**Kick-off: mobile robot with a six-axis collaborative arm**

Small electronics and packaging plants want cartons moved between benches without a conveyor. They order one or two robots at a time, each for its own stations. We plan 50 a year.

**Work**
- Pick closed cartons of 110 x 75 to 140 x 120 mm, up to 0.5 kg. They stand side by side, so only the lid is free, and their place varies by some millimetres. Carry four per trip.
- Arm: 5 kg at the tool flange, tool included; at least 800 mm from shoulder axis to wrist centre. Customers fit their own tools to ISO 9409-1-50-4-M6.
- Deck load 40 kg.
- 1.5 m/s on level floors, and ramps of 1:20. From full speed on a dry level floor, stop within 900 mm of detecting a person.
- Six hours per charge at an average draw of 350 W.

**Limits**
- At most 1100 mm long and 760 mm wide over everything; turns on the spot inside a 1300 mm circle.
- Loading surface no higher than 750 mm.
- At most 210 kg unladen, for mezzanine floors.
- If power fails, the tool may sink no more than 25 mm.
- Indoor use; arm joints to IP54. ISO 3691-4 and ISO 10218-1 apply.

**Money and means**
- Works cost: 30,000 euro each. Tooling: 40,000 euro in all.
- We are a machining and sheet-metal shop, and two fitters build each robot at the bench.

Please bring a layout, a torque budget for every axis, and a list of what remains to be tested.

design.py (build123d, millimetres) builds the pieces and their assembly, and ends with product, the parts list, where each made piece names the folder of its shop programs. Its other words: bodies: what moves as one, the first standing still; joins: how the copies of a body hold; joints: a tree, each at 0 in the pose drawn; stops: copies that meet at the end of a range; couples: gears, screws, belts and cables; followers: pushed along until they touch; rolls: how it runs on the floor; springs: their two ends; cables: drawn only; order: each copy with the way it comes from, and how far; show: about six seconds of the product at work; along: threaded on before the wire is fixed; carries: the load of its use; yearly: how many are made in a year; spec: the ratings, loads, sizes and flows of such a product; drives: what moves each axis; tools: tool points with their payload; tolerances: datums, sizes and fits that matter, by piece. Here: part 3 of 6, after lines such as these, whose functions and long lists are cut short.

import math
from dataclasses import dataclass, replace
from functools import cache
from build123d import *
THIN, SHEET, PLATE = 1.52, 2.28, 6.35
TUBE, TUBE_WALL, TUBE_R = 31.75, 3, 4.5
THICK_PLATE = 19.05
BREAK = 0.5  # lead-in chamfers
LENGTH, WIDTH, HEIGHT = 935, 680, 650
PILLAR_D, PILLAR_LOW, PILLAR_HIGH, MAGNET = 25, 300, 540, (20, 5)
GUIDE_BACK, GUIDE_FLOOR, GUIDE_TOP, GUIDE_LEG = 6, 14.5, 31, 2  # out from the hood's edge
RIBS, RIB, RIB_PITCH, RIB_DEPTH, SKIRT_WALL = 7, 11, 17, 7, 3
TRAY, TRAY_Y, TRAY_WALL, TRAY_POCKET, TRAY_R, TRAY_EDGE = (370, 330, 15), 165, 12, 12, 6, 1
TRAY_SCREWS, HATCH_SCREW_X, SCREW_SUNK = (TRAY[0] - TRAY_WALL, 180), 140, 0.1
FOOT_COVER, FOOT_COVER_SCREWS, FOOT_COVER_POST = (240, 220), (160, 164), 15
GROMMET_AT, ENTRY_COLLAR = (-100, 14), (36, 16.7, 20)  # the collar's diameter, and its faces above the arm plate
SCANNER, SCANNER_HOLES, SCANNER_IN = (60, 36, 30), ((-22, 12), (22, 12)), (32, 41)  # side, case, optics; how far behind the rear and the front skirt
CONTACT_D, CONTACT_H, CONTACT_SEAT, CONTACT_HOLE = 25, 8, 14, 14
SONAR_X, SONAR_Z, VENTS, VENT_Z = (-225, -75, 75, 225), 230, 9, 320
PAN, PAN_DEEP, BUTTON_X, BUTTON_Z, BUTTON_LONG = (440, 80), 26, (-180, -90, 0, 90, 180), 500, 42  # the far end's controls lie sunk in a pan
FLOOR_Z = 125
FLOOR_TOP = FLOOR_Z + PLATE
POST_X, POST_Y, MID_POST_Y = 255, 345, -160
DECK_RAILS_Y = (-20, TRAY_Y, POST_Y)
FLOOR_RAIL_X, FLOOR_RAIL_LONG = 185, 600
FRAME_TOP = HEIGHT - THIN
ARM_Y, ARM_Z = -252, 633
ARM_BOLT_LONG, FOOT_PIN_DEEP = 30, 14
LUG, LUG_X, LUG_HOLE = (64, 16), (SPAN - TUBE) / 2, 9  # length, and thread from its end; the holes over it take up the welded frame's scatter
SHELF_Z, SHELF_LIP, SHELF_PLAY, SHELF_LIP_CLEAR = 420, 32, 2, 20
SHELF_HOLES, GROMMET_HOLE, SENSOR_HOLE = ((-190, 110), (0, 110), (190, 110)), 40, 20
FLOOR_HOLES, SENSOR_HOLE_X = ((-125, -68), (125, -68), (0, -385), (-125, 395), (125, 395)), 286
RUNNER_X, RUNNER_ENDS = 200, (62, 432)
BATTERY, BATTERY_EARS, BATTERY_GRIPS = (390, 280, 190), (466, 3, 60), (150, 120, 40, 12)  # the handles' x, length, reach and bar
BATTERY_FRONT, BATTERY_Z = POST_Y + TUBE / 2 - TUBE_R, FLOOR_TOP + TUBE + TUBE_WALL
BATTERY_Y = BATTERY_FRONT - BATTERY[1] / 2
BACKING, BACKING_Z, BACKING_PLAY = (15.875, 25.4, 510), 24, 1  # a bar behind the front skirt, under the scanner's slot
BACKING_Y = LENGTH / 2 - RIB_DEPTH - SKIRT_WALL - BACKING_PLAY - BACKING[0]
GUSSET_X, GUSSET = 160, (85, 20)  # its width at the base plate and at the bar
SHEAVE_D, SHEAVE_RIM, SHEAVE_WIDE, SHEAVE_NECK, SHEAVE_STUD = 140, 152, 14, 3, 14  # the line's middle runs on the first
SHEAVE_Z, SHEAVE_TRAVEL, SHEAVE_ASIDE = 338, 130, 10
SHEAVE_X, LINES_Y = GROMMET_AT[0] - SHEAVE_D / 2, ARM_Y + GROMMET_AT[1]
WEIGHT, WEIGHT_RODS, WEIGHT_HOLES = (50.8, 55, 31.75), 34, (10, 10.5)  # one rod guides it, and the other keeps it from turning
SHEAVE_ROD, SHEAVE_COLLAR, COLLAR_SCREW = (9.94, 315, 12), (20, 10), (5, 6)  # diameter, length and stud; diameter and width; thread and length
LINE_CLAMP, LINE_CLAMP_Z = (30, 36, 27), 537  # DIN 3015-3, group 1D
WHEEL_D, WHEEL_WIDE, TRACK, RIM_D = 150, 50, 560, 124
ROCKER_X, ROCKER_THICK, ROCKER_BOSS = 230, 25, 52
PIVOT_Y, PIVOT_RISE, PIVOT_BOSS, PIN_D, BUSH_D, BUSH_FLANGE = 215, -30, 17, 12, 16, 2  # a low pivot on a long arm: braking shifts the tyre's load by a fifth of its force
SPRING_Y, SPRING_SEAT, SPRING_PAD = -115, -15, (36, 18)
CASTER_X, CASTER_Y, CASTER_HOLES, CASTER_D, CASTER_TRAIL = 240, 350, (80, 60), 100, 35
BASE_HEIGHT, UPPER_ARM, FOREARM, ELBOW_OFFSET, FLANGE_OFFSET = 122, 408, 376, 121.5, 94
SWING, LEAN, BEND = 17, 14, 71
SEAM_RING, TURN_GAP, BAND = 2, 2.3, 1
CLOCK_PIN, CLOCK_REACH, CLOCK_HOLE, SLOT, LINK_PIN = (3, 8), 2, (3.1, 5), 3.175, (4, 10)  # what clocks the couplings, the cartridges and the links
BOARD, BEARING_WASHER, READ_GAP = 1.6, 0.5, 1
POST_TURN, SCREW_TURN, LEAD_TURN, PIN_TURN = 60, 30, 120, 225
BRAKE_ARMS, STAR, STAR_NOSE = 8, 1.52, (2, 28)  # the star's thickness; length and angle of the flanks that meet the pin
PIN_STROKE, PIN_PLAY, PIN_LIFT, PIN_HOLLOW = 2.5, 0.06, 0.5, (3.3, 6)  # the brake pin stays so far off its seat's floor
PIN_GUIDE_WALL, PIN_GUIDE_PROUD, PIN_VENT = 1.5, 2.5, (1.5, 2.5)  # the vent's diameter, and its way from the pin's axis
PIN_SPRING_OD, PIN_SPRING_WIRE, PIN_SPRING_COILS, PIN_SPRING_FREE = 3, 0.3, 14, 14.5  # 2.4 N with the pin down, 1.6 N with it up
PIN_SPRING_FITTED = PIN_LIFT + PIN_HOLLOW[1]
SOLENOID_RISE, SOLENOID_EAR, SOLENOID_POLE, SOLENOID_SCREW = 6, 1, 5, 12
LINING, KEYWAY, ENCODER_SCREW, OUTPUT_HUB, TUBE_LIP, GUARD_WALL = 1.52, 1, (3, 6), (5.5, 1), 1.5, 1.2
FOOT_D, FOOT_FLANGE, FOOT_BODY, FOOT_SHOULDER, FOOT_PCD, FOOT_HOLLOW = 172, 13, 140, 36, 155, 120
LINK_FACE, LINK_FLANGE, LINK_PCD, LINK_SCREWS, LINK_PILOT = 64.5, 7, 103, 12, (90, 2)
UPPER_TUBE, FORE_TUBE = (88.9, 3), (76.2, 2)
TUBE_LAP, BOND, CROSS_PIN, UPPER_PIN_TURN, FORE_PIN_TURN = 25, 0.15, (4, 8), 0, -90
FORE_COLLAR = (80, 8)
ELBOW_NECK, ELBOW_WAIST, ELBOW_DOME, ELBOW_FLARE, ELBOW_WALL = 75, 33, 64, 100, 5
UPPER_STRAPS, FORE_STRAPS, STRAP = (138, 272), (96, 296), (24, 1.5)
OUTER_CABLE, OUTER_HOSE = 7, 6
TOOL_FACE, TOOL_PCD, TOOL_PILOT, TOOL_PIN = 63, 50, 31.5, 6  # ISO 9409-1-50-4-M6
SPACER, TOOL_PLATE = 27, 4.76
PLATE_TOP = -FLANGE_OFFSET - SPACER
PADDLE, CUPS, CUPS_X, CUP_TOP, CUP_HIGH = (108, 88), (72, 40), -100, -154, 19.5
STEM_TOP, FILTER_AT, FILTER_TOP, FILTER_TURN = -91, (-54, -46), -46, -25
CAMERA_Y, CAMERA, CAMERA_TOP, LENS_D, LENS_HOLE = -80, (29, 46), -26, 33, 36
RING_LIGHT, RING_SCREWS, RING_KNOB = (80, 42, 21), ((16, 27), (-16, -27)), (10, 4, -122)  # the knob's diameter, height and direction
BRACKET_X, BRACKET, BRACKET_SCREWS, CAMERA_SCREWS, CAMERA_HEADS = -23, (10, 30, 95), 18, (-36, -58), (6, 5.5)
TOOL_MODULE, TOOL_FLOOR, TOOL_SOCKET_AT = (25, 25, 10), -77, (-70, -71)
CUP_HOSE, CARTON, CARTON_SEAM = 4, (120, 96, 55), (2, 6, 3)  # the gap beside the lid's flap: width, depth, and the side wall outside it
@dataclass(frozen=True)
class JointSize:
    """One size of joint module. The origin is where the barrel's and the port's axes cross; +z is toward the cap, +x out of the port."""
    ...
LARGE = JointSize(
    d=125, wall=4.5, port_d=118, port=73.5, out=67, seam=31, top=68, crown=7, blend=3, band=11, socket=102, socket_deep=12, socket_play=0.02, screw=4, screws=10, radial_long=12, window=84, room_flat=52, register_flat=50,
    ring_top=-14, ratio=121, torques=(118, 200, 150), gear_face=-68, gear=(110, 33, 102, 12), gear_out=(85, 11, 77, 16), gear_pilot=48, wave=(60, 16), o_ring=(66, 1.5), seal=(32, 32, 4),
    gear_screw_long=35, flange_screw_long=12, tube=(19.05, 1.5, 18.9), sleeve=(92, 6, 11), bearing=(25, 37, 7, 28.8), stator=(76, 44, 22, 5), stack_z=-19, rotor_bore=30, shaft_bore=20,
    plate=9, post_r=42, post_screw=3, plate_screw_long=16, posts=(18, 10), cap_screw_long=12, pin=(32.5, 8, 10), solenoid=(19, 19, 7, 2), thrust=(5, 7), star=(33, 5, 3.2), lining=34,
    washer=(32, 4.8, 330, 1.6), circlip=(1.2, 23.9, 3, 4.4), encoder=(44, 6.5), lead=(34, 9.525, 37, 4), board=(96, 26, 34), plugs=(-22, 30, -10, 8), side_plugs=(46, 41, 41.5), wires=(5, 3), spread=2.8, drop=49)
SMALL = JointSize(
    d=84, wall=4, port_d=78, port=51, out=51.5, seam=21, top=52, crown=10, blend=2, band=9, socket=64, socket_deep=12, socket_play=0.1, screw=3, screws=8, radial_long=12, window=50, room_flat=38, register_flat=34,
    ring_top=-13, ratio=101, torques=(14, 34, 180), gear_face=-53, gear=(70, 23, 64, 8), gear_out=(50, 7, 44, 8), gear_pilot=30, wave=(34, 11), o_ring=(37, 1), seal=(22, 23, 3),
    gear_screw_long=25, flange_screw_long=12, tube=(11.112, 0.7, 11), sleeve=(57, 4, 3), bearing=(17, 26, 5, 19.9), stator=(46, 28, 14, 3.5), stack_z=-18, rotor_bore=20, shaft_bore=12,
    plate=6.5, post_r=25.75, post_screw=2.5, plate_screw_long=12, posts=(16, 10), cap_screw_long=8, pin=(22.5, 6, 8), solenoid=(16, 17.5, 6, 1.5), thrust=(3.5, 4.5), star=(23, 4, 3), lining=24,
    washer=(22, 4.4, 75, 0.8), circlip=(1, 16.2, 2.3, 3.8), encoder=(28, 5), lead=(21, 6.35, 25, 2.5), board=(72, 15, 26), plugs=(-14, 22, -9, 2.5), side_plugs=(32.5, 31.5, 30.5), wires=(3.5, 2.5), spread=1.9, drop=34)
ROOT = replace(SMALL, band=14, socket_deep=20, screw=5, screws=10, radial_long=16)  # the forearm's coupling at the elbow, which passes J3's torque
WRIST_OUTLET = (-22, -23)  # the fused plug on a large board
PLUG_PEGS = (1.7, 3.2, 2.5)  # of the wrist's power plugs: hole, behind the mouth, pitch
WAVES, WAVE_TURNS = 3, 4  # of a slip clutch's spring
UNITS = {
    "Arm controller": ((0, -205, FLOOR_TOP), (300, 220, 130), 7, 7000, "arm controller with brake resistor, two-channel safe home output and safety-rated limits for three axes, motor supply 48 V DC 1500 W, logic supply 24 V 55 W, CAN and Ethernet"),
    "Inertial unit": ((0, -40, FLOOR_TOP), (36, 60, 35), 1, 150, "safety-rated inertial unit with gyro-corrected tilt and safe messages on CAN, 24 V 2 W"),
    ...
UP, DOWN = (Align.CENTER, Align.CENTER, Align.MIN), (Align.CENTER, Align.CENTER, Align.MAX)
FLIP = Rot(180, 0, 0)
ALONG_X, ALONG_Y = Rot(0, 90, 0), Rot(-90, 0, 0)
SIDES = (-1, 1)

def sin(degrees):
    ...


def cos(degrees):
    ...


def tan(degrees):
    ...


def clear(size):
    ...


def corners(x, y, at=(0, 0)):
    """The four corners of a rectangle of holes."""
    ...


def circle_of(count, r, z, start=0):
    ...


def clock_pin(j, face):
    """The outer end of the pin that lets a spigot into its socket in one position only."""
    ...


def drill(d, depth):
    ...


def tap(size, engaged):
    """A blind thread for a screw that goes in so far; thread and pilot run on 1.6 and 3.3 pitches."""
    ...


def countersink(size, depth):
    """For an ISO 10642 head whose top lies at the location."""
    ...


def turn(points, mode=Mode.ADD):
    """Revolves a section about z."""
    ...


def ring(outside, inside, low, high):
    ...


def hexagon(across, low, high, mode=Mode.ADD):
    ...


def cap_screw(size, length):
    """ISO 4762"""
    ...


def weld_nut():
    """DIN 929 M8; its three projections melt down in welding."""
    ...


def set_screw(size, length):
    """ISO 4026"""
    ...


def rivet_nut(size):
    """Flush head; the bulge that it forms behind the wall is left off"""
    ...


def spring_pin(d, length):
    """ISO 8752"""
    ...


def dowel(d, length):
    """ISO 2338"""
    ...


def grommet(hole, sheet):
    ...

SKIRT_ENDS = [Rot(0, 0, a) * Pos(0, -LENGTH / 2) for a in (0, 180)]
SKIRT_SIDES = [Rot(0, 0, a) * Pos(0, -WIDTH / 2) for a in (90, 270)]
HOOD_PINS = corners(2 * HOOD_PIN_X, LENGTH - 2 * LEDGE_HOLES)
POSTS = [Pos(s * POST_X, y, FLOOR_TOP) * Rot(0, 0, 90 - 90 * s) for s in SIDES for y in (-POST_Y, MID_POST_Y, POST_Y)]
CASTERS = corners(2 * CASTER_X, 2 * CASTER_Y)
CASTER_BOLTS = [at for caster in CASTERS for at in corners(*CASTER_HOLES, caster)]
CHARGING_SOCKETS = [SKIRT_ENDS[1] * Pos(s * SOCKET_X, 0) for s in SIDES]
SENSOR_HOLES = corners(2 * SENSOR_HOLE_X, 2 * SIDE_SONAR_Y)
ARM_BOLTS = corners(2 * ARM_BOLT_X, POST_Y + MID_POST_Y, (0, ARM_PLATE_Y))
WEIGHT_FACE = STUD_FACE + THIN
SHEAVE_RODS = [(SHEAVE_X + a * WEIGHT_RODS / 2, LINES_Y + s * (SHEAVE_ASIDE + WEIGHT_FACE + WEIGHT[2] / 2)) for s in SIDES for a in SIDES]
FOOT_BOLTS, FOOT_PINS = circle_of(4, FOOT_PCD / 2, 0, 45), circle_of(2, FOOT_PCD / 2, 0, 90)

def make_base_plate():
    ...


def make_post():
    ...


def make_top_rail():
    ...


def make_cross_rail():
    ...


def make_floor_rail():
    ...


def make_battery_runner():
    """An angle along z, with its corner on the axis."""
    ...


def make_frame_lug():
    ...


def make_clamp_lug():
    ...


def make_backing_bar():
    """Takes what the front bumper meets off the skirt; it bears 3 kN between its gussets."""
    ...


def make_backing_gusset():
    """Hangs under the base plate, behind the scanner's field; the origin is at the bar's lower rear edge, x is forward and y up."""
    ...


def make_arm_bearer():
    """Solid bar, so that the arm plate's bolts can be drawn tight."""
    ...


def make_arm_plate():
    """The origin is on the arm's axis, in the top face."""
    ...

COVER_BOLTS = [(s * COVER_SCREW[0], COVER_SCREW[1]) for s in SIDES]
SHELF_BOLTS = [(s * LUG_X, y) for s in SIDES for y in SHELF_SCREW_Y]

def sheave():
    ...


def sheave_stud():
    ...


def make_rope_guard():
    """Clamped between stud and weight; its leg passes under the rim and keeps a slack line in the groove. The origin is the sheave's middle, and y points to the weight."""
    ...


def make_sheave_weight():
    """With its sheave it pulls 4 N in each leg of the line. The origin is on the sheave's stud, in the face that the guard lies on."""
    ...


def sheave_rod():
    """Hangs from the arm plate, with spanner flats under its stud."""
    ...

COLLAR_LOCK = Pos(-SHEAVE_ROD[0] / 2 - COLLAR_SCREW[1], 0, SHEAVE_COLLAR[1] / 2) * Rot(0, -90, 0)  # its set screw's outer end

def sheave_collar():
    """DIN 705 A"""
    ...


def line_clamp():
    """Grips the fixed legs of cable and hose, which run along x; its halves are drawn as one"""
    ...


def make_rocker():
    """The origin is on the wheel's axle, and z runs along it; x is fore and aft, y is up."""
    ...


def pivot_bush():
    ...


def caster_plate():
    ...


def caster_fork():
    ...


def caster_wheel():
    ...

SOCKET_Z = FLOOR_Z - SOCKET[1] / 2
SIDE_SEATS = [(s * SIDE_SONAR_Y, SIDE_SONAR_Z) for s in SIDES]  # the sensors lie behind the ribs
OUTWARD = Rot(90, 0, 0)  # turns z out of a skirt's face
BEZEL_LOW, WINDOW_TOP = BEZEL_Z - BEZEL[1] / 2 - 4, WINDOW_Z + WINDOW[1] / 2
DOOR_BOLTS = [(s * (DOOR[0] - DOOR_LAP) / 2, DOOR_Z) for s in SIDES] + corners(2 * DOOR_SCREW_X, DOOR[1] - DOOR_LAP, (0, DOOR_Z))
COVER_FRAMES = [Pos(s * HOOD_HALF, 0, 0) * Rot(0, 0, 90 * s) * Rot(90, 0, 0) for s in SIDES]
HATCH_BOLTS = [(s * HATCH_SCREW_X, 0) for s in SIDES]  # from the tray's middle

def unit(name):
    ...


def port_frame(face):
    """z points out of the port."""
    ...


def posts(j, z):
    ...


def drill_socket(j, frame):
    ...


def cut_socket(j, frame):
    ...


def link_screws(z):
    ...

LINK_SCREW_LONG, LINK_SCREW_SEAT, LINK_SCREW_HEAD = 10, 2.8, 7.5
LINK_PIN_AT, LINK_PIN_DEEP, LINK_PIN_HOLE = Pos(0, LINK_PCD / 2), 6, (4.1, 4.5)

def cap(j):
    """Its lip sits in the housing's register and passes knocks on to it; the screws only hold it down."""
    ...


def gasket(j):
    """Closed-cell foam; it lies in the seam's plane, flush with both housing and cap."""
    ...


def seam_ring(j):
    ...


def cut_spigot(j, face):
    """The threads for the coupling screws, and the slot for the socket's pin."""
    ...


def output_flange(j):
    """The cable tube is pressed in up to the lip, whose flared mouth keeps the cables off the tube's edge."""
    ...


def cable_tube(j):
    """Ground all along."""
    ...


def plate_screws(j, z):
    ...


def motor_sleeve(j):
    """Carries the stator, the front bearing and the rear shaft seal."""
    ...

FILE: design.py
def shaft_blank(j, stock):
    """Hollow."""
    nose, hub_end, tail, journal, shoulder = j.gear_face + BREAK, j.wave_z + j.wave[1], j.tail / 2 + stock, j.bearing[0] / 2 + 0.005 + stock, j.bearing[3] / 2 - 0.4
    hub, collar, front, rear, bore = j.rotor_bore / 2 + stock, j.rotor_bore / 2 + 1.5, j.bearing_z + j.bearing[2], j.sleeve[2], j.shaft_bore / 2
    with BuildPart() as p:
        turn([(bore, nose), (j.nose / 2 + stock, nose, 0.4 + stock), (j.nose / 2 + stock, hub_end), (journal, hub_end, 0.2), (journal, front), (shoulder, front), (shoulder, front + 2), (collar, front + 2, 0.3),
              (collar, j.stack_z), (hub, j.stack_z), (hub, j.stack_z + j.stator[2] + 1, 0.3), (shoulder, j.stack_z + j.stator[2] + 1), (shoulder, rear), (journal, rear), (journal, j.plate_top - 1), (tail, j.plate_top - 0.5),
              (tail, j.shaft_end, 0.3 + stock), (bore, j.shaft_end)])
    return p.part


def rotor_shaft(j):
    """With grooves for the slip clutch's circlips, and a keyway for its linings and the encoder's screw."""
    blank = shaft_blank(j, 0)
    with BuildPart() as p:
        add(blank)
        for low, high in j.grooves:
            turn([(j.circlip[1] / 2, low), (j.tail, low), (j.tail, high), (j.circlip[1] / 2, high)], Mode.SUBTRACT)
        with BuildSketch(Plane.YZ.offset(-j.key_floor)):
            with Locations((0, j.shaft_end)):
                SlotCenterToCenter(2 * (j.shaft_end - j.linings[0] + BREAK), SLOT, rotation=90)
        extrude(amount=-KEYWAY - 1, mode=Mode.SUBTRACT)
    return p.part


def inner_ring(j):
    return ring(j.bearing[3], j.bearing[0], 0, j.bearing[2])


def outer_ring(j):
    return ring(j.bearing[1], j.bearing[3] + 0.1, 0, j.bearing[2])


def bearing_washer(j):
    """Clings in the brake plate's bore, and preloads the rotor's bearings through the rear outer ring, into which it is drawn."""
    return ring(j.bearing[1] + 0.06, j.lip - 1.5, -0.2, BEARING_WASHER)


def lead_guard(j):
    """A channel that lines the brake plate's slot and screens the motor's leads from the star."""
    back, wide, low, high = max(j.star_tip + 1, j.lead[0] - 0.5), j.lead[1] - 0.2, 1 - j.plate, j.circlips[1] - j.plate_top + 1
    long, along = j.sleeve[0] / 2 - 0.5 - back, (Align.MIN, Align.CENTER, Align.MIN)
    with BuildPart() as p:
        with Locations((back, 0, low)):
            Box(long, wide, high - low, align=along)
            Box(long, wide - 2 * GUARD_WALL, 1 - low, align=along, mode=Mode.SUBTRACT)
        with Locations((back + GUARD_WALL, 0, low)):
            Box(long, wide - 2 * GUARD_WALL, high - low, align=along, mode=Mode.SUBTRACT)
        with Locations((back, 0, 0)):  # ledges that stand on the plate
            with GridLocations(0, wide + GUARD_WALL, 1, 2):
                Box(long, GUARD_WALL, 2, align=along)
    return p.part


def pin_place(j, z):
    """On the brake pin's axis, so far above the brake plate."""
    return Rot(0, 0, PIN_TURN) * Pos(j.pin[0], 0, j.plate_top + z)


def solenoid_ears(j):
    return [Pos(0, s * (j.solenoid[0] / 2 + j.post_screw + 0.5)) for s in SIDES]


def solenoid_screws(j, z):
    return [pin_place(j, z) * ear for ear in solenoid_ears(j)]


def pin_vent(j):
    return pin_place(j, 0) * Pos(-PIN_VENT[1], 0)


def brake_plate(j):
    """Closes the motor, and carries the rear bearing, the brake pin's guide, the solenoid and the posts."""
    outside, low, spigot, seat = j.sleeve[0] / 2, j.sleeve[2], j.stator[0] / 2, j.bearing[1] / 2 + 0.01
    floor = low + j.bearing[2] + BEARING_WASHER
    with BuildPart() as p:
        turn([(seat, low - 1.5, BREAK), (spigot, low - 1.5, BREAK), (spigot, low), (outside, low), (outside, j.plate_top, BREAK), (j.lip / 2, j.plate_top, 0.3), (j.lip / 2, floor), (seat, floor)])
        with Locations(plate_screws(j, j.plate_top)):
            drill(clear(j.post_screw), j.plate)
        with Locations(posts(j, j.plate_top)):
            drill(j.post_screw, j.plate)
        with Locations(solenoid_screws(j, 0)):
            drill(j.post_screw, j.plate + 1.5)
        with Locations(pin_place(j, 0)):
            drill(j.guide_d, j.guide_deep)
        with Locations(pin_vent(j)):
            drill(PIN_VENT[0], j.plate + 1.5)
        with BuildSketch(Plane.XY.offset(j.plate_top)):
            with PolarLocations(outside, 1, LEAD_TURN):
                SlotCenterToCenter(2 * (outside - j.lead[0]), j.lead[1])
        extrude(amount=-j.plate - 2, mode=Mode.SUBTRACT)
    return p.part


def solenoid(j):
    """Stands over the star on two spacers; z = 0 is its flange's face. Its coil gets 48 V for 60 ms, and then holds on 9 V."""
    d, long, plunger, rod = j.solenoid
    with BuildPart() as p:
        with BuildSketch():
            SlotCenterToCenter(2 * solenoid_ears(j)[1].position.Y, 2 * j.post_screw, rotation=90)
            Circle(d / 2)
            with Locations(solenoid_ears(j)):
                Circle(clear(j.post_screw) / 2, mode=Mode.SUBTRACT)
        extrude(amount=SOLENOID_EAR)
        turn([(0, 0), (d / 2, 0), (d / 2, long, 0.3), (0, long)])
        turn([(0, 0), (rod / 2 + 0.05, 0), (rod / 2 + 0.05, SOLENOID_POLE), (plunger / 2 + 0.03, SOLENOID_POLE), (plunger / 2 + 0.03, long - 1), (0, long - 1)], Mode.SUBTRACT)
    return p.part


def brake_plunger(j):
    """Drawn in, as when the joint has power. Its rod passes outside the star's tips and only pushes the pin down; the motor takes the load off the pin first."""
    (_, long, plunger, rod), tip = j.solenoid, PIN_GUIDE_PROUD - SOLENOID_RISE
    with BuildPart() as p:
        turn([(0, tip), (rod / 2, tip, 0.2), (rod / 2, SOLENOID_POLE), (plunger / 2, SOLENOID_POLE), (plunger / 2, long - 1 - PIN_STROKE), (0, long - 1 - PIN_STROKE)])
    return p.part


def pin_guide(j):
    """Half of its interference comes off the pin's play as it is pressed in"""
    with BuildPart() as p:
        turn([(j.pin[1] / 2, 0), (j.guide_d / 2 + 0.015, 0, 0.3), (j.guide_d / 2 + 0.015, j.pin[2]), (j.pin[1] / 2, j.pin[2], 0.2)])
    return p.part


def brake_pin(j, stock=0.0):
    """Hardened and ground."""
    r, hollow, roof = (j.pin[1] - PIN_PLAY) / 2 + stock, PIN_HOLLOW[0] / 2, PIN_HOLLOW[1] - j.pin_long
    with BuildPart() as p:
        turn([(hollow, -j.pin_long), (r, -j.pin_long, 0.3 + stock), (r, 0, 0.2 + stock), (0, 0), (0, roof), (hollow, roof)])
    return p.part


def brake_disc(j):
    """A light, hard star whose arms the brake pin catches. They spring enough to take the star's own 0.19 J (small: 0.05) with 650 N (400),
    and it slips between its linings at 1.6 N m (0.25) while the rotor runs down."""
    hub, root, neck, (nose, slope) = *(size / 2 for size in j.star), STAR_NOSE
    flank = [(hub - 0.5, root), (j.star_tip - nose, neck), (j.star_tip, neck - nose * tan(slope))]
    with BuildPart() as p:
        with BuildSketch():
            with PolarLocations(0, 1, PIN_TURN + 180 / BRAKE_ARMS):  # the circle's seam lies under an arm
                Circle(hub)
            with PolarLocations(0, BRAKE_ARMS, PIN_TURN + 180 / BRAKE_ARMS):
                Polygon([(x, -y) for x, y in flank] + flank[::-1], align=None)
            fillet([v for v in vertices() if abs(math.hypot(v.X, v.Y) - hub) < 0.01], 3)
            Circle(j.tail / 2 + 0.15, mode=Mode.SUBTRACT)
        extrude(amount=STAR)
    return p.part


def brake_lining(j):
    """Its tab lies in the shaft's keyway, so that only its face on the star slips."""
    with BuildPart() as p:
        with BuildSketch():
            Circle(j.lining / 2)
            Circle(j.tail / 2 + 0.1, mode=Mode.SUBTRACT)
            with Locations((-j.key_floor - 0.15, 0)):
                Rectangle(2 * KEYWAY, SLOT - 0.2, align=(Align.MAX, Align.CENTER))
        extrude(amount=LINING)
    return p.part


def wave_washer(j):
    """z = 0 is on the circlip; its crests are drawn into the lining that it presses on."""
    outside, inside, thick = j.washer[0], j.tail + 0.5, j.washer[3]
    rise, steps = j.circlips[1] - j.washer_z + 0.2 - thick, 6
    with BuildPart() as wave:
        for k in range(steps + 1):
            with BuildSketch(Plane.XZ.rotated((0, 0, 360 * k / steps / WAVES))):
                with Locations((inside / 2, rise * (1 - cos(360 * k / steps)) / 2)):
                    Rectangle((outside - inside) / 2, thick, align=Align.MIN)
        loft(ruled=True)
    with BuildPart() as p:
        with PolarLocations(0, WAVES):
            add(wave.part)
    return p.part


def encoder_screw(r, z):
    """The outer end of a hub's set screw whose tip bears at that radius."""
    return Pos(-r - ENCODER_SCREW[1], 0, z) * Rot(0, -90, 0)


def encoder_screws(j):
    """Those of the motor encoder and the output encoder, each in its hub's frame."""
    return encoder_screw(j.key_floor, j.encoder[1] / 2), encoder_screw(j.tube[2] / 2, (OUTPUT_HUB[0] - OUTPUT_HUB[1]) / 2)


def motor_encoder(j):
    """Stands on the upper circlip."""
    with BuildPart() as p:
        turn([(j.tail / 2 + 0.015, 0, 0.3), (j.encoder[0] / 2, 0), (j.encoder[0] / 2, j.encoder[1]), (j.tail / 2 + 0.015, j.encoder[1])])
        with Locations(encoder_screws(j)[0]):
            Cylinder(ENCODER_SCREW[0] / 2, 2 * ENCODER_SCREW[1], mode=Mode.SUBTRACT)
    return p.part


def output_encoder(j):
    """Its lip lies on the cable tube's end: it sets the read gap, and keeps the cables off the tube's edge."""
    bore, (high, lip) = j.tube[2] / 2 + 0.015, OUTPUT_HUB
    with BuildPart() as p:
        turn([(bore, 0, 0.3), (j.encoder[0] / 2, 0), (j.encoder[0] / 2, high), (j.tube_bore / 2, high, 0.8 * lip), (j.tube_bore / 2, high - lip), (bore, high - lip)])
        with Locations(encoder_screws(j)[1] * Pos(0, 0, ENCODER_SCREW[1] + 1)):
            drill(ENCODER_SCREW[0], 2 * ENCODER_SCREW[1] + 2)
    return p.part


def encoder_reader(j):
    with BuildPart() as p:
        with BuildSketch():
            Circle(j.reader_r)
            with PolarLocations(j.post_r / 2, 3, POST_TURN):
                SlotCenterToCenter(j.post_r, 2 * j.post_screw + 2)
            Circle(j.tube[0] / 2 + 1, mode=Mode.SUBTRACT)
            with Locations(posts(j, 0)):
                Circle(j.post_screw / 2 + 0.1, mode=Mode.SUBTRACT)
            with PolarLocations(j.pin[0], 1, PIN_TURN):  # room for the solenoid
                Circle(j.solenoid[0] / 2 + 0.5, mode=Mode.SUBTRACT)
        extrude(amount=BOARD)
    return p.part


def driver_board(j, pegged):
    """pegged: the mouths of the plugs that stand on pegs."""
    (outside, hole, flat), (peg, behind, pitch) = j.board, PLUG_PEGS
    with BuildPart() as p:
        with BuildSketch():
            Circle(outside / 2)
            with Locations((flat, 0)):
                Rectangle(outside, outside, align=(Align.MIN, Align.CENTER), mode=Mode.SUBTRACT)
            Circle(hole / 2, mode=Mode.SUBTRACT)
            with Locations(posts(j, 0)):
                Circle(j.post_screw / 2 + 0.1, mode=Mode.SUBTRACT)
            with Locations([(x - behind, y + s * pitch / 2) for x, y in pegged for s in SIDES]):
                Circle(peg / 2, mode=Mode.SUBTRACT)
        extrude(amount=BOARD)
    return p.part


def make_large_cap():
    return cap(LARGE)


def make_small_cap():
    return cap(SMALL)


def make_large_gasket():
    return gasket(LARGE)


def make_small_gasket():
    return gasket(SMALL)


def make_large_brake_pin():
    return brake_pin(LARGE)


def make_small_brake_pin():
    return brake_pin(SMALL)


def make_brake_spring():
    return ring(PIN_SPRING_OD, PIN_SPRING_OD - 2 * PIN_SPRING_WIRE, 0, PIN_SPRING_FITTED)


def make_large_seam_ring():
    return seam_ring(LARGE)


def make_small_seam_ring():
    return seam_ring(SMALL)


def make_large_output_flange():
    return output_flange(LARGE)


def make_small_output_flange():
    return output_flange(SMALL)


def make_large_cable_tube():
    return cable_tube(LARGE)


def make_small_cable_tube():
    return cable_tube(SMALL)


def make_large_motor_sleeve():
    return motor_sleeve(LARGE)


def make_small_motor_sleeve():
    return motor_sleeve(SMALL)


def make_large_rotor_shaft():
    return rotor_shaft(LARGE)


def make_small_rotor_shaft():
    return rotor_shaft(SMALL)


def make_large_brake_plate():
    return brake_plate(LARGE)


def make_small_brake_plate():
    return brake_plate(SMALL)


def make_large_brake_disc():
    return brake_disc(LARGE)


def make_small_brake_disc():
    return brake_disc(SMALL)


def make_large_brake_lining():
    return brake_lining(LARGE)


def make_small_brake_lining():
    return brake_lining(SMALL)


def make_large_lead_guard():
    return lead_guard(LARGE)


def make_small_lead_guard():
    return lead_guard(SMALL)


def make_large_driver_board():
    return driver_board(LARGE, [WRIST_OUTLET])


def make_small_driver_board():
    return driver_board(SMALL, [(x, SMALL.plugs[2]) for x in SMALL.plugs[:2]])


# ---------------------------------------------------------------- links

FOOT_HIGH, FOOT_BOLT_SEAT, FOOT_BOLT_HEAD, FOOT_PIN_HOLE = BASE_HEIGHT - LARGE.out, 6.5, 13.5, 6.1


def make_foot():
    j = LARGE
    neck = j.port_d / 2 - BAND
    with BuildPart() as p:
        turn([(FOOT_HOLLOW / 2, 0, BREAK), (FOOT_D / 2, 0, BREAK), (FOOT_D / 2, FOOT_FLANGE, 1), (FOOT_BODY / 2, FOOT_FLANGE), (FOOT_BODY / 2, FOOT_SHOULDER), (FOOT_BODY / 2 - 3, FOOT_SHOULDER + 4),
              (j.port_d / 2, FOOT_HIGH - j.band), (neck, FOOT_HIGH - j.band), (neck, FOOT_HIGH), (j.socket / 2, FOOT_HIGH, BREAK), (j.socket / 2, FOOT_SHOULDER + 2), (FOOT_HOLLOW / 2, FOOT_SHOULDER - 7)])
        for d, spots in ((clear(8), FOOT_BOLTS), (FOOT_PIN_HOLE, FOOT_PINS)):
            with Locations(spots):
                Hole(d / 2)
        with Locations([Pos(0, 0, FOOT_FLANGE) * spot for spot in FOOT_BOLTS]):
            drill(FOOT_BOLT_HEAD, FOOT_FLANGE - FOOT_BOLT_SEAT)
        drill_socket(j, Pos(0, 0, FOOT_HIGH))
    return p.part


UPPER_TUBE_LONG = UPPER_ARM - 2 * (LINK_FACE + LINK_FLANGE)
FORE_TUBE_LONG = FOREARM - ELBOW_NECK - SMALL.port - 2 * FORE_COLLAR[1]


def cross_pin(tube, turned, z):
    """Where a pin goes through a link's tube into the bonded end: it clocks the end, and backs up the bond."""
    return Rot(0, 0, turned) * Pos(tube[0] / 2, 0, z) * ALONG_X


def tube_pins(tube, turned, long):
    return [cross_pin(tube, turned, z) for z in (TUBE_LAP / 2, long - TUBE_LAP / 2)]


def link_tube(tube, turned, long):
    with BuildPart() as p:
        turn([(tube[0] / 2 - tube[1], 0), (tube[0] / 2, 0), (tube[0] / 2, long), (tube[0] / 2 - tube[1], long)])
        with Locations(tube_pins(tube, turned, long)):
            drill(CROSS_PIN[0], CROSS_PIN[1])
    return p.part


def make_upper_tube():
    return link_tube(UPPER_TUBE, UPPER_PIN_TURN, UPPER_TUBE_LONG)


def make_forearm_tube():
    return link_tube(FORE_TUBE, FORE_PIN_TURN, FORE_TUBE_LONG)


UPPER_END_PIN, FORE_END_PIN = cross_pin(UPPER_TUBE, UPPER_PIN_TURN, LINK_FLANGE + TUBE_LAP / 2), cross_pin(FORE_TUBE, FORE_PIN_TURN, FORE_COLLAR[1] + TUBE_LAP / 2)


def make_link_flange():
    """Bonded and pinned into each end of the upper tube; z = 0 bears on the port."""
    lap, pilot, top = UPPER_TUBE[0] / 2 - UPPER_TUBE[1] - BOND, LINK_PILOT[0] / 2 - 0.05, LINK_FLANGE + TUBE_LAP
    with BuildPart() as p:
        turn([(lap - 4, -LINK_PILOT[1], BREAK), (pilot, -LINK_PILOT[1], BREAK), (pilot, 0), (LARGE.port_d / 2, 0, 0.3), (LARGE.port_d / 2, LINK_FLANGE, 1), (lap, LINK_FLANGE), (lap, top, 1), (lap - 4, top, BREAK)])
        with Locations(link_screws(LINK_FLANGE)):
            drill(clear(4), LINK_FLANGE)
            drill(LINK_SCREW_HEAD, LINK_FLANGE - LINK_SCREW_SEAT)
        with Locations(LINK_PIN_AT * FLIP):
            drill(*LINK_PIN_HOLE)
        with Locations(UPPER_END_PIN):
            drill(CROSS_PIN[0], CROSS_PIN[1] + 1)
    return p.part


ROOT_BORE, END_BORE = 32, 42


def forearm_fitting(j, bore):
    """Bonded and pinned into the forearm tube; it couples like an output flange."""
    collar, thick = FORE_COLLAR
    lap, spigot, top = FORE_TUBE[0] / 2 - FORE_TUBE[1] - BOND, j.socket / 2 - 0.05, thick + TUBE_LAP
    with BuildPart() as p:
        turn([(bore / 2, -j.spigot, BREAK), (spigot, -j.spigot, 0.8), (spigot, 0), (collar / 2, 0, BREAK), (collar / 2, thick, 1.5), (lap, thick), (lap, top, 1), (lap - 3, top, BREAK), (lap - 3, thick), (bore / 2, 2)])
        cut_spigot(j, 0)
        with Locations(FORE_END_PIN):
            drill(CROSS_PIN[0], CROSS_PIN[1] + 1)
    return p.part


def make_forearm_root():
    return forearm_fitting(ROOT, ROOT_BORE)


def make_forearm_end():
    return forearm_fitting(SMALL, END_BORE)

# The elbow lies in the frame of J3's output, with its neck along +x.
ELBOW_PORT = Pos(0, 0, -ELBOW_OFFSET) * port_frame(ELBOW_NECK)


def dome(r, top, wall):
    waist = -LARGE.out - ELBOW_WAIST
    with BuildSketch(Plane.XZ) as section:
        with Locations((0, waist)):
            Ellipse(r, ELBOW_DOME - wall)
            Rectangle(2 * r, top - waist, align=(Align.CENTER, Align.MIN))
        with Locations((0, top)):
            Rectangle(2 * r, 1000, align=(Align.MIN, Align.MAX), mode=Mode.INTERSECT)
    revolve(section.sketch, Axis.Z)


@cache
def elbow_outside():
    """As cast, with stock on its ends."""
    neck, straight = ROOT.port_d / 2, ELBOW_NECK - ROOT.band + 1
    with BuildPart() as p:
        with BuildSketch(Plane.YZ):
            with Locations((0, -ELBOW_OFFSET)):
                Ellipse(ELBOW_FLARE / 2, neck)
        with BuildSketch(Plane.YZ.offset(straight + 1)):
            with Locations((0, -ELBOW_OFFSET)):
                Circle(neck)
        loft()
        with Locations(Pos(0, 0, -ELBOW_OFFSET) * port_frame(straight)):
            Cylinder(neck + 1.5, ROOT.band + 10, align=UP)
        dome(LARGE.port_d / 2, -LARGE.out + 10, 0)
    return p.part


@cache
def elbow_core(reach):
    with BuildPart() as p:
        dome(LARGE.port_d / 2 - ELBOW_WALL, -LARGE.out - 22, ELBOW_WALL)
        turn([(0, -LARGE.out - 22), (LARGE.port_d / 2 - ELBOW_WALL, -LARGE.out - 22), (LARGE.socket / 2 - 2.5, -LARGE.out - 16), (LARGE.socket / 2 - 2.5, -LARGE.out + reach), (0, -LARGE.out + reach)])
        with Locations(ELBOW_PORT * Pos(0, 0, reach)):
            Cylinder(ROOT.socket / 2 - 2.5, ELBOW_NECK + reach, align=DOWN)
    return p.part


def make_elbow():
    outside, room = elbow_outside(), elbow_core(20)
    with BuildPart() as p:
        add(outside)
        add(room, mode=Mode.SUBTRACT)
        split(bisect_by=Plane.XY.offset(-LARGE.out), keep=Keep.BOTTOM)
        split(bisect_by=Plane.YZ.offset(ELBOW_NECK), keep=Keep.BOTTOM)
        cut_socket(LARGE, Pos(0, 0, -LARGE.out))
        cut_socket(ROOT, ELBOW_PORT)
    return p.part


def cable_reach(tube):
    return tube[0] / 2 + OUTER_CABLE / 2 + 0.3


def strap(tube, wide):
    """Hook-and-loop tape round a tube and the cable and hose that lie on its +x side."""
    with BuildPart() as p:
        with BuildSketch():
            r, bump = tube[0] / 2, OUTER_CABLE + 1.5
            at = cable_reach(tube) - 2
            turned = math.degrees(math.acos((r - bump) / at))
            Circle(r)
            with Locations((at, 0)):
                Circle(bump)
            Polygon((r * cos(turned), -r * sin(turned)), (at + bump * cos(turned), -bump * sin(turned)), (at + bump * cos(turned), bump * sin(turned)), (r * cos(turned), r * sin(turned)), align=None)
            inside = face()
            offset(amount=STRAP[1])
            add(inside, mode=Mode.SUBTRACT)
        extrude(amount=wide / 2, both=True)
    return p.part


# ---------------------------------------------------------------- tool, in the frame of J6's output

TOOL_BOLTS, TOOL_DOWEL = circle_of(4, TOOL_PCD / 2, 0, 45), Pos(TOOL_PCD / 2, 0, 0)
TOOL_SOCKET = Rot(0, 0, TOOL_SOCKET_AT[0]) * Pos(SMALL.port_d / 2, 0, TOOL_SOCKET_AT[1]) * ALONG_X
STEMS = corners(*CUPS, (CUPS_X, 0))
PLATE_LOW = PLATE_TOP - TOOL_PLATE
BRACKET_BOLTS = [(BRACKET_X, CAMERA_Y + s * BRACKET_SCREWS / 2) for s in SIDES]
RING_BOLTS = [(x, CAMERA_Y + y) for x, y in RING_SCREWS]


def make_tool_flange():
    j, face = SMALL, -FLANGE_OFFSET
    r, neck, floor = j.port_d / 2, -j.out - j.band, TOOL_FLOOR
    with BuildPart() as p:
        turn([(0, face + 6), (TOOL_PILOT / 2, face + 6), (TOOL_PILOT / 2, face, BREAK), (TOOL_FACE / 2, face, BREAK), (TOOL_FACE / 2, face + 6), (r, face + 6, 3), (r, neck), (r - BAND, neck), (r - BAND, -j.out),
              (j.socket / 2, -j.out, BREAK), (j.socket / 2, floor), (0, floor)])
        with Locations([Pos(0, 0, face) * spot * FLIP for spot in TOOL_BOLTS]):
            tap(6, 40 - SPACER - TOOL_PLATE)
        with Locations(Pos(0, 0, face) * TOOL_DOWEL * FLIP):
            drill(TOOL_PIN, 8)
        drill_socket(j, Pos(0, 0, -j.out))
        with Locations(TOOL_SOCKET):  # for the M8 tool socket
            drill(8, r - j.socket / 2 + 1)
    return p.part


def tool_socket():
    with BuildPart() as p:
        turn([(0, -8), (4, -8), (4, 0), (5.5, 0), (5.5, 3), (4, 3), (4, 9), (0, 9)])
    return p.part


def make_tool_spacer():
    pilot = TOOL_PILOT / 2 - 0.02
    with BuildPart() as p:
        turn([(10, -SPACER, BREAK), (TOOL_FACE / 2, -SPACER, BREAK), (TOOL_FACE / 2, 0, BREAK), (pilot, 0), (pilot, 4, BREAK), (10, 4, BREAK)])
        with Locations(TOOL_BOLTS):
            drill(clear(6), SPACER)
        with Locations(TOOL_DOWEL):
            drill(TOOL_PIN + 0.1, 9)
    return p.part


def make_tool_plate():
    wing = RING_LIGHT[0] / 2 + 1
    with BuildPart() as p:
        with BuildSketch():
            left, half, hub = CUPS_X - PADDLE[0] / 2, PADDLE[1] / 2, TOOL_FACE / 2 + 2
            with BuildLine():
                FilletPolyline((left, half), (left, -half), (FILTER_AT[0] - 20, -half), (-wing, CAMERA_Y), (hub, CAMERA_Y), (hub, hub), (-hub, hub), (left + PADDLE[0], half), radius=[5, 5, 10, 0, 0, hub, 10, 10], close=True)
            make_face()
            with Locations((0, CAMERA_Y)):
                Circle(wing)
                Circle(LENS_HOLE / 2, mode=Mode.SUBTRACT)
            with Locations((CUPS_X, 0)):
                SlotOverall(44, 16, mode=Mode.SUBTRACT)
        extrude(amount=TOOL_PLATE)
        for d, spots in ((10.5, STEMS), (clear(6), TOOL_BOLTS), (clear(3), RING_BOLTS), (clear(6), [FILTER_AT])):
            with Locations(*spots):
                Hole(d / 2)
        with Locations([Pos(x, y, SCREW_SUNK) * FLIP for x, y in BRACKET_BOLTS]):
            countersink(4, TOOL_PLATE)
    return p.part


BRACKET_PAD = (-CAMERA[0] / 2 - BRACKET_X - BRACKET[0] / 2, 42)


def make_camera_bracket():
    """Stands on the tool plate; a pad toward the camera keeps the upright clear of the lens."""
    thick, wide, high = BRACKET
    with BuildPart() as p:
        Box(thick, wide, high, align=UP)
        with Locations((thick / 2, 0, high)):
            Box(BRACKET_PAD[0], wide, BRACKET_PAD[1], align=(Align.MIN, Align.CENTER, Align.MAX))
        with Locations([Pos(-thick / 2, 0, z - PLATE_TOP) * Rot(0, -90, 0) for z in CAMERA_SCREWS]):
            drill(clear(3), 2 * thick)
            drill(*CAMERA_HEADS)
        with Locations([Pos(0, s * BRACKET_SCREWS / 2) * FLIP for s in SIDES]):
            tap(4, 12 + SCREW_SUNK - TOOL_PLATE)
    return p.part


def camera():
    side, long = CAMERA
    with BuildPart() as p:
        Box(side, side, long, align=DOWN)
        chamfer(edges().filter_by(Axis.Z), 1.5)
        Box(15, 11, 14, align=UP)  # network plug
        with Locations(Pos(0, 0, -long) * FLIP):
            drill(25.4, 5)  # C mount
        with Locations([Pos(-side / 2, 0, z - CAMERA_TOP) * Rot(0, -90, 0) for z in CAMERA_SCREWS]):
            drill(3, 5)
    return p.part


def lens():
    r = LENS_D / 2
    with BuildPart() as p:
        turn([(0, 4), (12.7, 4), (12.7, 0), (14, 0), (14, -5), (r, -5, BREAK), (r, -17), (r - 1, -17), (r - 1, -21), (r, -21), (r, -45, BREAK), (r - 3, -45), (r - 5, -41), (0, -42)])
    return p.part


def ring_light():
    outside, inside, high = RING_LIGHT
    with BuildPart() as p:
        turn([(inside / 2, 0), (outside / 2, 0, BREAK), (outside / 2, -high, 1), (outside / 2 - 3, -high), (inside / 2, 8 - high)])
        with Locations(*RING_SCREWS):
            drill(3, 7)
    return p.part


def suction_stem():
    """A sprung level compensator with an M10 x 1 body, an M5 port above and the cup's barbed nipple below; drawn as one rigid piece"""
    with BuildPart() as p:
        turn([(1.5, CUP_TOP - 7), (2.5, CUP_TOP - 7), (3.4, CUP_TOP - 5), (2.8, CUP_TOP - 5), (2.8, CUP_TOP), (7, CUP_TOP), (7, CUP_TOP + 4), (6, CUP_TOP + 4), (6, CUP_TOP + 13), (7.5, CUP_TOP + 13), (7.5, CUP_TOP + 22), (5, CUP_TOP + 22),
              (5, STEM_TOP, BREAK), (2.5, STEM_TOP), (2.5, STEM_TOP - 6), (1.5, STEM_TOP - 6)])
    return p.part


def suction_cup():
    """Bellows cup: lip 21, fold 24, bore 5.5."""
    with BuildPart() as p:
        turn([(2.75, 0), (7.25, 0), (7.25, -2.2), (5, -2.2), (5, -3.7), (7.25, -3.7), (7.25, -5.7), (12, -10.2), (12, -12), (6.8, -16), (10.5, -18.8), (10, -CUP_HIGH), (5.5, -16.4), (5.5, -15.6), (10.6, -11.1),
              (4.5, -5), (2.75, -5)])
    return p.part


def carton():
    wide, deep, wall = CARTON_SEAM
    with BuildPart() as p:
        Box(*CARTON, align=DOWN)
        with Locations([(s * (CARTON[0] / 2 - wall - wide / 2), -CARTON[1] / 2, -wall) for s in SIDES]):
            Box(wide, 2 * deep, CARTON[2] - 2 * wall, align=DOWN, mode=Mode.SUBTRACT)
    return p.part


FITTING_AXIS, FITTING_ARM, FILTER_OUTLET = 14, 13, (18, 11)


def hose_fitting(tee, hose=CUP_HOSE):
    """A push-in tee or elbow on an M5 stud, with its hoses along x."""
    with BuildPart() as p:
        hexagon(10, 0, 5)
        Cylinder(2.5, 4, align=DOWN)
        Cylinder(5, FITTING_AXIS, align=UP)
        with Locations(Pos(0, 0, FITTING_AXIS) * ALONG_X):
            Cylinder(6.5, 2 * FITTING_ARM)
            with Locations((0, 0, FITTING_ARM)):
                drill(hose, 2 * FITTING_ARM if tee else FITTING_ARM + 2)
        with Locations((0, 0, FITTING_AXIS)):
            drill(2.5, FITTING_AXIS + 4)
    return p.part


def vacuum_filter():
    """Stands on an M6 stud; the hose from the valve enters at the top, and the outlet at its side leads to the cups."""
    high = FILTER_TOP - PLATE_TOP
    with BuildPart() as p:
        turn([(0, -13), (3, -13, BREAK), (3, 0), (8, 0), (8, 30), (7, 31), (7, high - 14), (8, high - 14), (8, high, 1), (2.5, high), (2.5, high - 6), (0, high - 6)])
        with Locations(Pos(0, 0, FILTER_OUTLET[0]) * ALONG_X):
            Cylinder(4, FILTER_OUTLET[1], align=UP)
            with Locations((0, 0, FILTER_OUTLET[1])):
                drill(CUP_HOSE, 8)
    return p.part


# ---------------------------------------------------------------- places

HERE = Location()
FOOT = Pos(0, ARM_Y, ARM_Z)
RISE = 90 - LEAN - BEND
OUT1 = FOOT * Pos(0, 0, BASE_HEIGHT)
CASE1 = OUT1 * Rot(0, 0, -90 - SWING)
OUT2 = CASE1 * port_frame(LARGE.port) * Pos(0, 0, LARGE.out)
CASE2 = OUT2 * Rot(0, 0, 180 + LEAN)
CASE3 = CASE2 * Pos(UPPER_ARM, 0, 0) * Rot(0, 0, 180)
OUT3 = CASE3 * Rot(0, 0, 180 + BEND)
CASE4 = OUT3 * Pos(FOREARM, 0, -ELBOW_OFFSET) * Rot(0, 180, 0)
OUT4 = CASE4 * Rot(0, 0, 180 - RISE)
CASE5 = OUT4 * Pos(0, 0, -SMALL.out) * port_frame(SMALL.port).inverse()
OUT5 = CASE5 * Rot(0, 0, -90)
CASE6 = OUT5 * Pos(0, 0, -SMALL.out) * port_frame(SMALL.port).inverse()
OUT6 = TOOL = CASE6 * Rot(0, 0, SWING)


@dataclass(frozen=True)
class Joint:
    name: str
    size: JointSize
    copy: int  # which of its size
    housing: str
    case: Location
    out: Location
    case_body: str
    out_body: str
    pose: float
    case_moves: bool = False

    kind = property(lambda j: "Large" if j.size is LARGE else "Small")


JOINTS = J1, J2, J3, J4, J5, J6 = [
    Joint("J1", LARGE, 0, "Shoulder housing-1", CASE1, OUT1, "shoulder", "base", -SWING, True),
    Joint("J2", LARGE, 1, "Arm housing-1", CASE2, OUT2, "upper arm", "shoulder", LEAN, True),
    Joint("J3", LARGE, 2, "Arm housing-2", CASE3, OUT3, "upper arm", "forearm", BEND),
    Joint("J4", SMALL, 0, "Wrist housing-1", CASE4, OUT4, "forearm", "wrist 1", -RISE),
    Joint("J5", SMALL, 1, "Wrist housing-2", CASE5, OUT5, "wrist 1", "wrist 2", 90),
    Joint("J6", SMALL, 2, "Wrist housing-3", CASE6, OUT6, "wrist 2", "tool", SWING),
]
LARGE_CASES, SMALL_CASES = [CASE1, CASE2, CASE3], [CASE4, CASE5, CASE6]
LARGE_OUTS, SMALL_OUTS = [OUT1, OUT2, OUT3], [OUT4, OUT5, OUT6]
LINK_PORTS = [case * port_frame(LINK_FACE) for case in (CASE2, CASE3)]
FORE_PORTS = [OUT3 * ELBOW_PORT, CASE4 * port_frame(SMALL.port)]
LARGE_SOCKETS = [out * Pos(0, 0, -LARGE.out) for out in LARGE_OUTS]
SMALL_SOCKETS = [out * Pos(0, 0, -SMALL.out) for out in SMALL_OUTS] + FORE_PORTS[1:]
SOCKETS = [(LARGE, at) for at in LARGE_SOCKETS] + [(SMALL, at) for at in SMALL_SOCKETS] + [(ROOT, FORE_PORTS[0])]
SOCKET_PIECES = ["Foot-1", "Shoulder housing-1", "Elbow-1", "Wrist housing-2", "Wrist housing-3", "Tool flange-1", "Wrist housing-1", "Elbow-1"]
CLOCK_PINS = [at * clock_pin(j, 0) for j, at in SOCKETS]
CROSS_PINS = [port * UPPER_END_PIN for port in LINK_PORTS] + [port * FORE_END_PIN for port in FORE_PORTS]
UPPER_WRAPS = [CASE2 * Pos(x, 0, 0) * ALONG_X * Rot(0, 0, -78) for x in UPPER_STRAPS]
FORE_WRAPS = [OUT3 * Pos(x, 0, -ELBOW_OFFSET) * ALONG_X * Rot(0, 0, 55) for x in FORE_STRAPS]

AXLES = [Pos(s * TRACK / 2, 0, WHEEL_D / 2) * Rot(0, 90 * s, 0) * Rot(0, 0, 90) for s in SIDES]
ROCKERS = [Pos(s * ROCKER_X, 0, WHEEL_D / 2) * ALONG_X * Rot(0, 0, 90) for s in SIDES]
PIVOTS = [Pos(s * ROCKER_X, PIVOT_Y, WHEEL_D / 2 + PIVOT_RISE) * ALONG_X for s in SIDES]
SPRING_SEATS = [Pos(s * ROCKER_X, SPRING_Y, WHEEL_D / 2 + SPRING_SEAT) for s in SIDES]
SWIVELS = [Pos(x, y, FLOOR_Z) for x, y in CASTERS]
CASTER_AXLES = [Pos(x, y - CASTER_TRAIL, CASTER_D / 2) * ALONG_X for x, y in CASTERS]
CROSSWISE, LENGTHWISE = Rot(90, 0, 0) * ALONG_X, Rot(90, 0, 0)  # for rails, with their drilled face up
RUNNERS = [Pos(s * RUNNER_X, sum(RUNNER_ENDS) / 2, FLOOR_TOP + TUBE) * Rot(0, 0, 90 + 90 * s) * LENGTHWISE for s in SIDES]
SHELF_LUGS = [Pos(x, y, SHELF_Z - SHEET) * Rot(0, 0, 180 * (y > 0)) for x, y in SHELF_BOLTS]
BATTERY_LUGS = [Pos(s * LUG_X, BATTERY_FRONT, BATTERY_Z + BATTERY[2] / 2) * ALONG_Y for s in SIDES]
BATTERY_AT = Pos(0, BATTERY_Y, BATTERY_Z)
# A side cover stands on the skirt by its rail, and magnets hold it to the posts; one screw, straight below the hatch, keeps it from being pulled off.
PILLARS = [Pos(x, y, SHELF_Z) * Rot(0, 0, 90 * s) * LENGTHWISE for s, (x, y) in zip(SIDES, COVER_BOLTS)]
MAGNET_SPOTS = ((0, PILLAR_HIGH), (1, PILLAR_LOW), (1, PILLAR_HIGH), (2, PILLAR_HIGH))  # which post, and how high
MAGNETS = [Pos(s * (POST_X + TUBE / 2), POSTS[n].position.Y, z) * Rot(0, 90 * s, 0) for s in SIDES for n, z in MAGNET_SPOTS]
DOOR_PLACES = [Pos(x, LENGTH / 2, z) * ALONG_Y for x, z in DOOR_BOLTS]
DECK_BOLTS, HATCH_PLACES = corners(2 * POST_X, 2 * POST_Y), [Pos(x, TRAY_Y + y, FRAME_TOP) for x, y in HATCH_BOLTS]
LED_STRIPS = [frame * Pos(0, 0, GUIDE_BACK - 1.5) * Rot(0, a, 0) for frame in COVER_FRAMES for a in (0, 180)]
CONTACTS = [socket * Pos(0, CONTACT_SEAT, SOCKET_Z) * OUTWARD for socket in CHARGING_SOCKETS]
SCANNERS = [end * Pos(0, behind, z) for end, behind, z in zip(SKIRT_ENDS, SCANNER_IN, (WINDOW_TOP, FLOOR_Z))]
DOOR_SONARS = [Pos(x, LENGTH / 2 + THIN, SONAR_Z) * ALONG_Y for x in SONAR_X]
SIDE_SONARS = [side * Pos(x, RIB_DEPTH, z) * OUTWARD for side in SKIRT_SIDES for x, z in SIDE_SEATS]
SENSOR_NUTS = [sonar * FLIP * Pos(0, 0, wall) for sonars, wall in ((DOOR_SONARS, THIN), (SIDE_SONARS, SKIRT_WALL)) for sonar in sonars]
PAN_AT = Pos(0, LENGTH / 2 - PAN_DEEP, BUTTON_Z) * ALONG_Y
BUTTONS = MAIN, RELEASE, STOP, START, INLET = [PAN_AT * Pos(x, 0) for x in BUTTON_X]
BACKING_AT = Pos(0, BACKING_Y, BACKING_Z) * Plane.YZ.location
ENTRY = FOOT * Pos(*GROMMET_AT) * FLIP
SHEAVES = [Pos(SHEAVE_X, LINES_Y + s * SHEAVE_ASIDE, SHEAVE_Z) * Rot(-90 * s, 0, 0) for s in SIDES]
ROPE_GUARDS = [Pos(spot.position) * Rot(0, 0, 90 - 90 * s) for s, spot in zip(SIDES, SHEAVES)]
COLLARS = [Pos(x, y, SHEAVE_Z + z) for x, y in SHEAVE_RODS[::2] for z in (-WEIGHT[1] / 2 - SHEAVE_COLLAR[1], WEIGHT[1] / 2 + SHEAVE_TRAVEL)]
LINE_CLAMP_AT = Pos(SHEAVE_X - (SHEAVE_D + LINE_CLAMP[2]) / 2, LINES_Y, LINE_CLAMP_Z) * ALONG_X
COVER_Z = ARM_Z + FOOT_COVER_POST
MODULE_TOP = TOOL * Rot(0, 0, TOOL_SOCKET_AT[0]) * Pos(0, 0, TOOL_FLOOR + TOOL_MODULE[2])
CAMERA_AT = TOOL * Pos(0, CAMERA_Y, CAMERA_TOP)
FILTER, FILTER_ELBOW = [Pos(*FILTER_AT, z) * Rot(0, 0, FILTER_TURN) for z in (PLATE_TOP, FILTER_TOP)]
FITTINGS = [Pos(*at, STEM_TOP) * Rot(0, 0, a) for at, a in zip(STEMS, (0, 0, FILTER_TURN, 180))]


def placed(frames, piece, spots=(HERE,)):
    return [frame * spot * piece for frame in frames for spot in spots]


def level(spots, z, turned=HERE):
    """Places at that height over points of the plan."""
    return [(Pos(0, 0, z) * spot if isinstance(spot, Location) else Pos(*spot, z)) * turned for spot in spots]


def heights(*zs):
    return [Pos(0, 0, z) for z in zs]


def standing(name):
    return Pos(UNITS[name][0]) * unit(name)


def point(frame, x=0, y=0, z=0):
    return (frame * Pos(x, y, z)).position


def way(frame, x=0, y=0, z=1):
    return point(frame, x, y, z) - point(frame)


if __name__ == "__main__":
    assembly = Compound(children=[
        Pos(0, 0, FLOOR_Z) * make_base_plate(),  # Base plate-1
        *placed(POSTS, make_post()),  # Post
        *placed([Pos(s * POST_X, 0, FRAME_TOP - TUBE / 2) * LENGTHWISE for s in SIDES], make_top_rail()),  # Top rail
        *placed([Pos(0, s * POST_Y, FLOOR_TOP + TUBE / 2) * CROSSWISE for s in SIDES] + [Pos(0, y, FRAME_TOP - TUBE / 2) * CROSSWISE for y in DECK_RAILS_Y], make_cross_rail()),  # Cross rail
        *placed([Pos(s * FLOOR_RAIL_X, 0, FLOOR_TOP + TUBE / 2) * LENGTHWISE for s in SIDES], make_floor_rail()),  # Floor rail
        *placed(RUNNERS, make_battery_runner()),  # Battery runner
        *placed(SHELF_LUGS + BATTERY_LUGS, make_frame_lug()),  # Frame lug
        *placed([Pos(0, y, ARM_Z - THICK_PLATE - TUBE / 2) * CROSSWISE for y in (-POST_Y, MID_POST_Y)], make_arm_bearer()),  # Arm bearer
        LINE_CLAMP_AT * Rot(0, 0, 180) * make_clamp_lug(),  # Clamp lug-1
        *placed([BACKING_AT], make_backing_gusset(), heights(*(s * GUSSET_X - PLATE / 2 for s in SIDES))),  # Backing gusset
        BACKING_AT * make_backing_bar(),  # Backing bar-1
        FOOT * make_arm_plate(),  # Arm plate-1
        *placed(level(SHEAVE_RODS, ARM_Z - THICK_PLATE), sheave_rod()),  # Sheave rod
        *placed(COLLARS, sheave_collar()),  # Sheave collar
        *placed(COLLARS, set_screw(*COLLAR_SCREW), [COLLAR_LOCK]),  # Collar screw
        *placed(SHEAVES, make_sheave_weight(), heights(WEIGHT_FACE)),  # Sheave weight
        *placed(ROPE_GUARDS, make_rope_guard()),  # Rope guard
        *placed(SHEAVES, sheave_stud()),  # Sheave stud
        *placed(SHEAVES, sheave()),  # Sheave
        LINE_CLAMP_AT * line_clamp(),  # Line clamp-1
        LINE_CLAMP_AT * Pos(0, 0, LINE_CLAMP[2]) * cap_screw(6, 35),  # Line clamp screw-1
        *placed(level(ARM_BOLTS, ARM_Z), cap_screw(8, ARM_BOLT_LONG)),  # Arm plate bolt
        *placed(level(HOOD_PINS, FLOOR_Z), spring_pin(6, 24)),  # Hood pin
        *placed(level(CASTER_BOLTS, FLOOR_TOP), weld_nut()),  # Caster nut
        *placed(level(DECK_BOLTS, FRAME_TOP), rivet_nut(6)),  # Deck nut
        *placed(HATCH_PLACES, rivet_nut(4)),  # Hatch nut
        *placed(level(FLOOR_HOLES, FLOOR_TOP), grommet(GROMMET_HOLE, PLATE)),  # Floor grommet
        *placed(level(SENSOR_HOLES, FLOOR_TOP), grommet(SENSOR_HOLE, PLATE)),  # Sensor grommet
        *placed(SWIVELS, caster_plate()),  # Caster plate
        *placed(SWIVELS, caster_fork()),  # Caster fork
        *placed(CASTER_AXLES, caster_wheel()),  # Caster wheel
        *placed(level(CASTER_BOLTS, FLOOR_Z - 4, FLIP), cap_screw(8, 20)),  # Caster screw
        *placed(ROCKERS, make_rocker()),  # Rocker
        *placed(PIVOTS, pivot_bush(), [turned * Pos(0, 0, ROCKER_THICK / 2) for turned in (HERE, FLIP)]),  # Pivot bush
        *placed(PIVOTS, dowel(PIN_D, 55), heights(-55 / 2)),  # Pivot pin
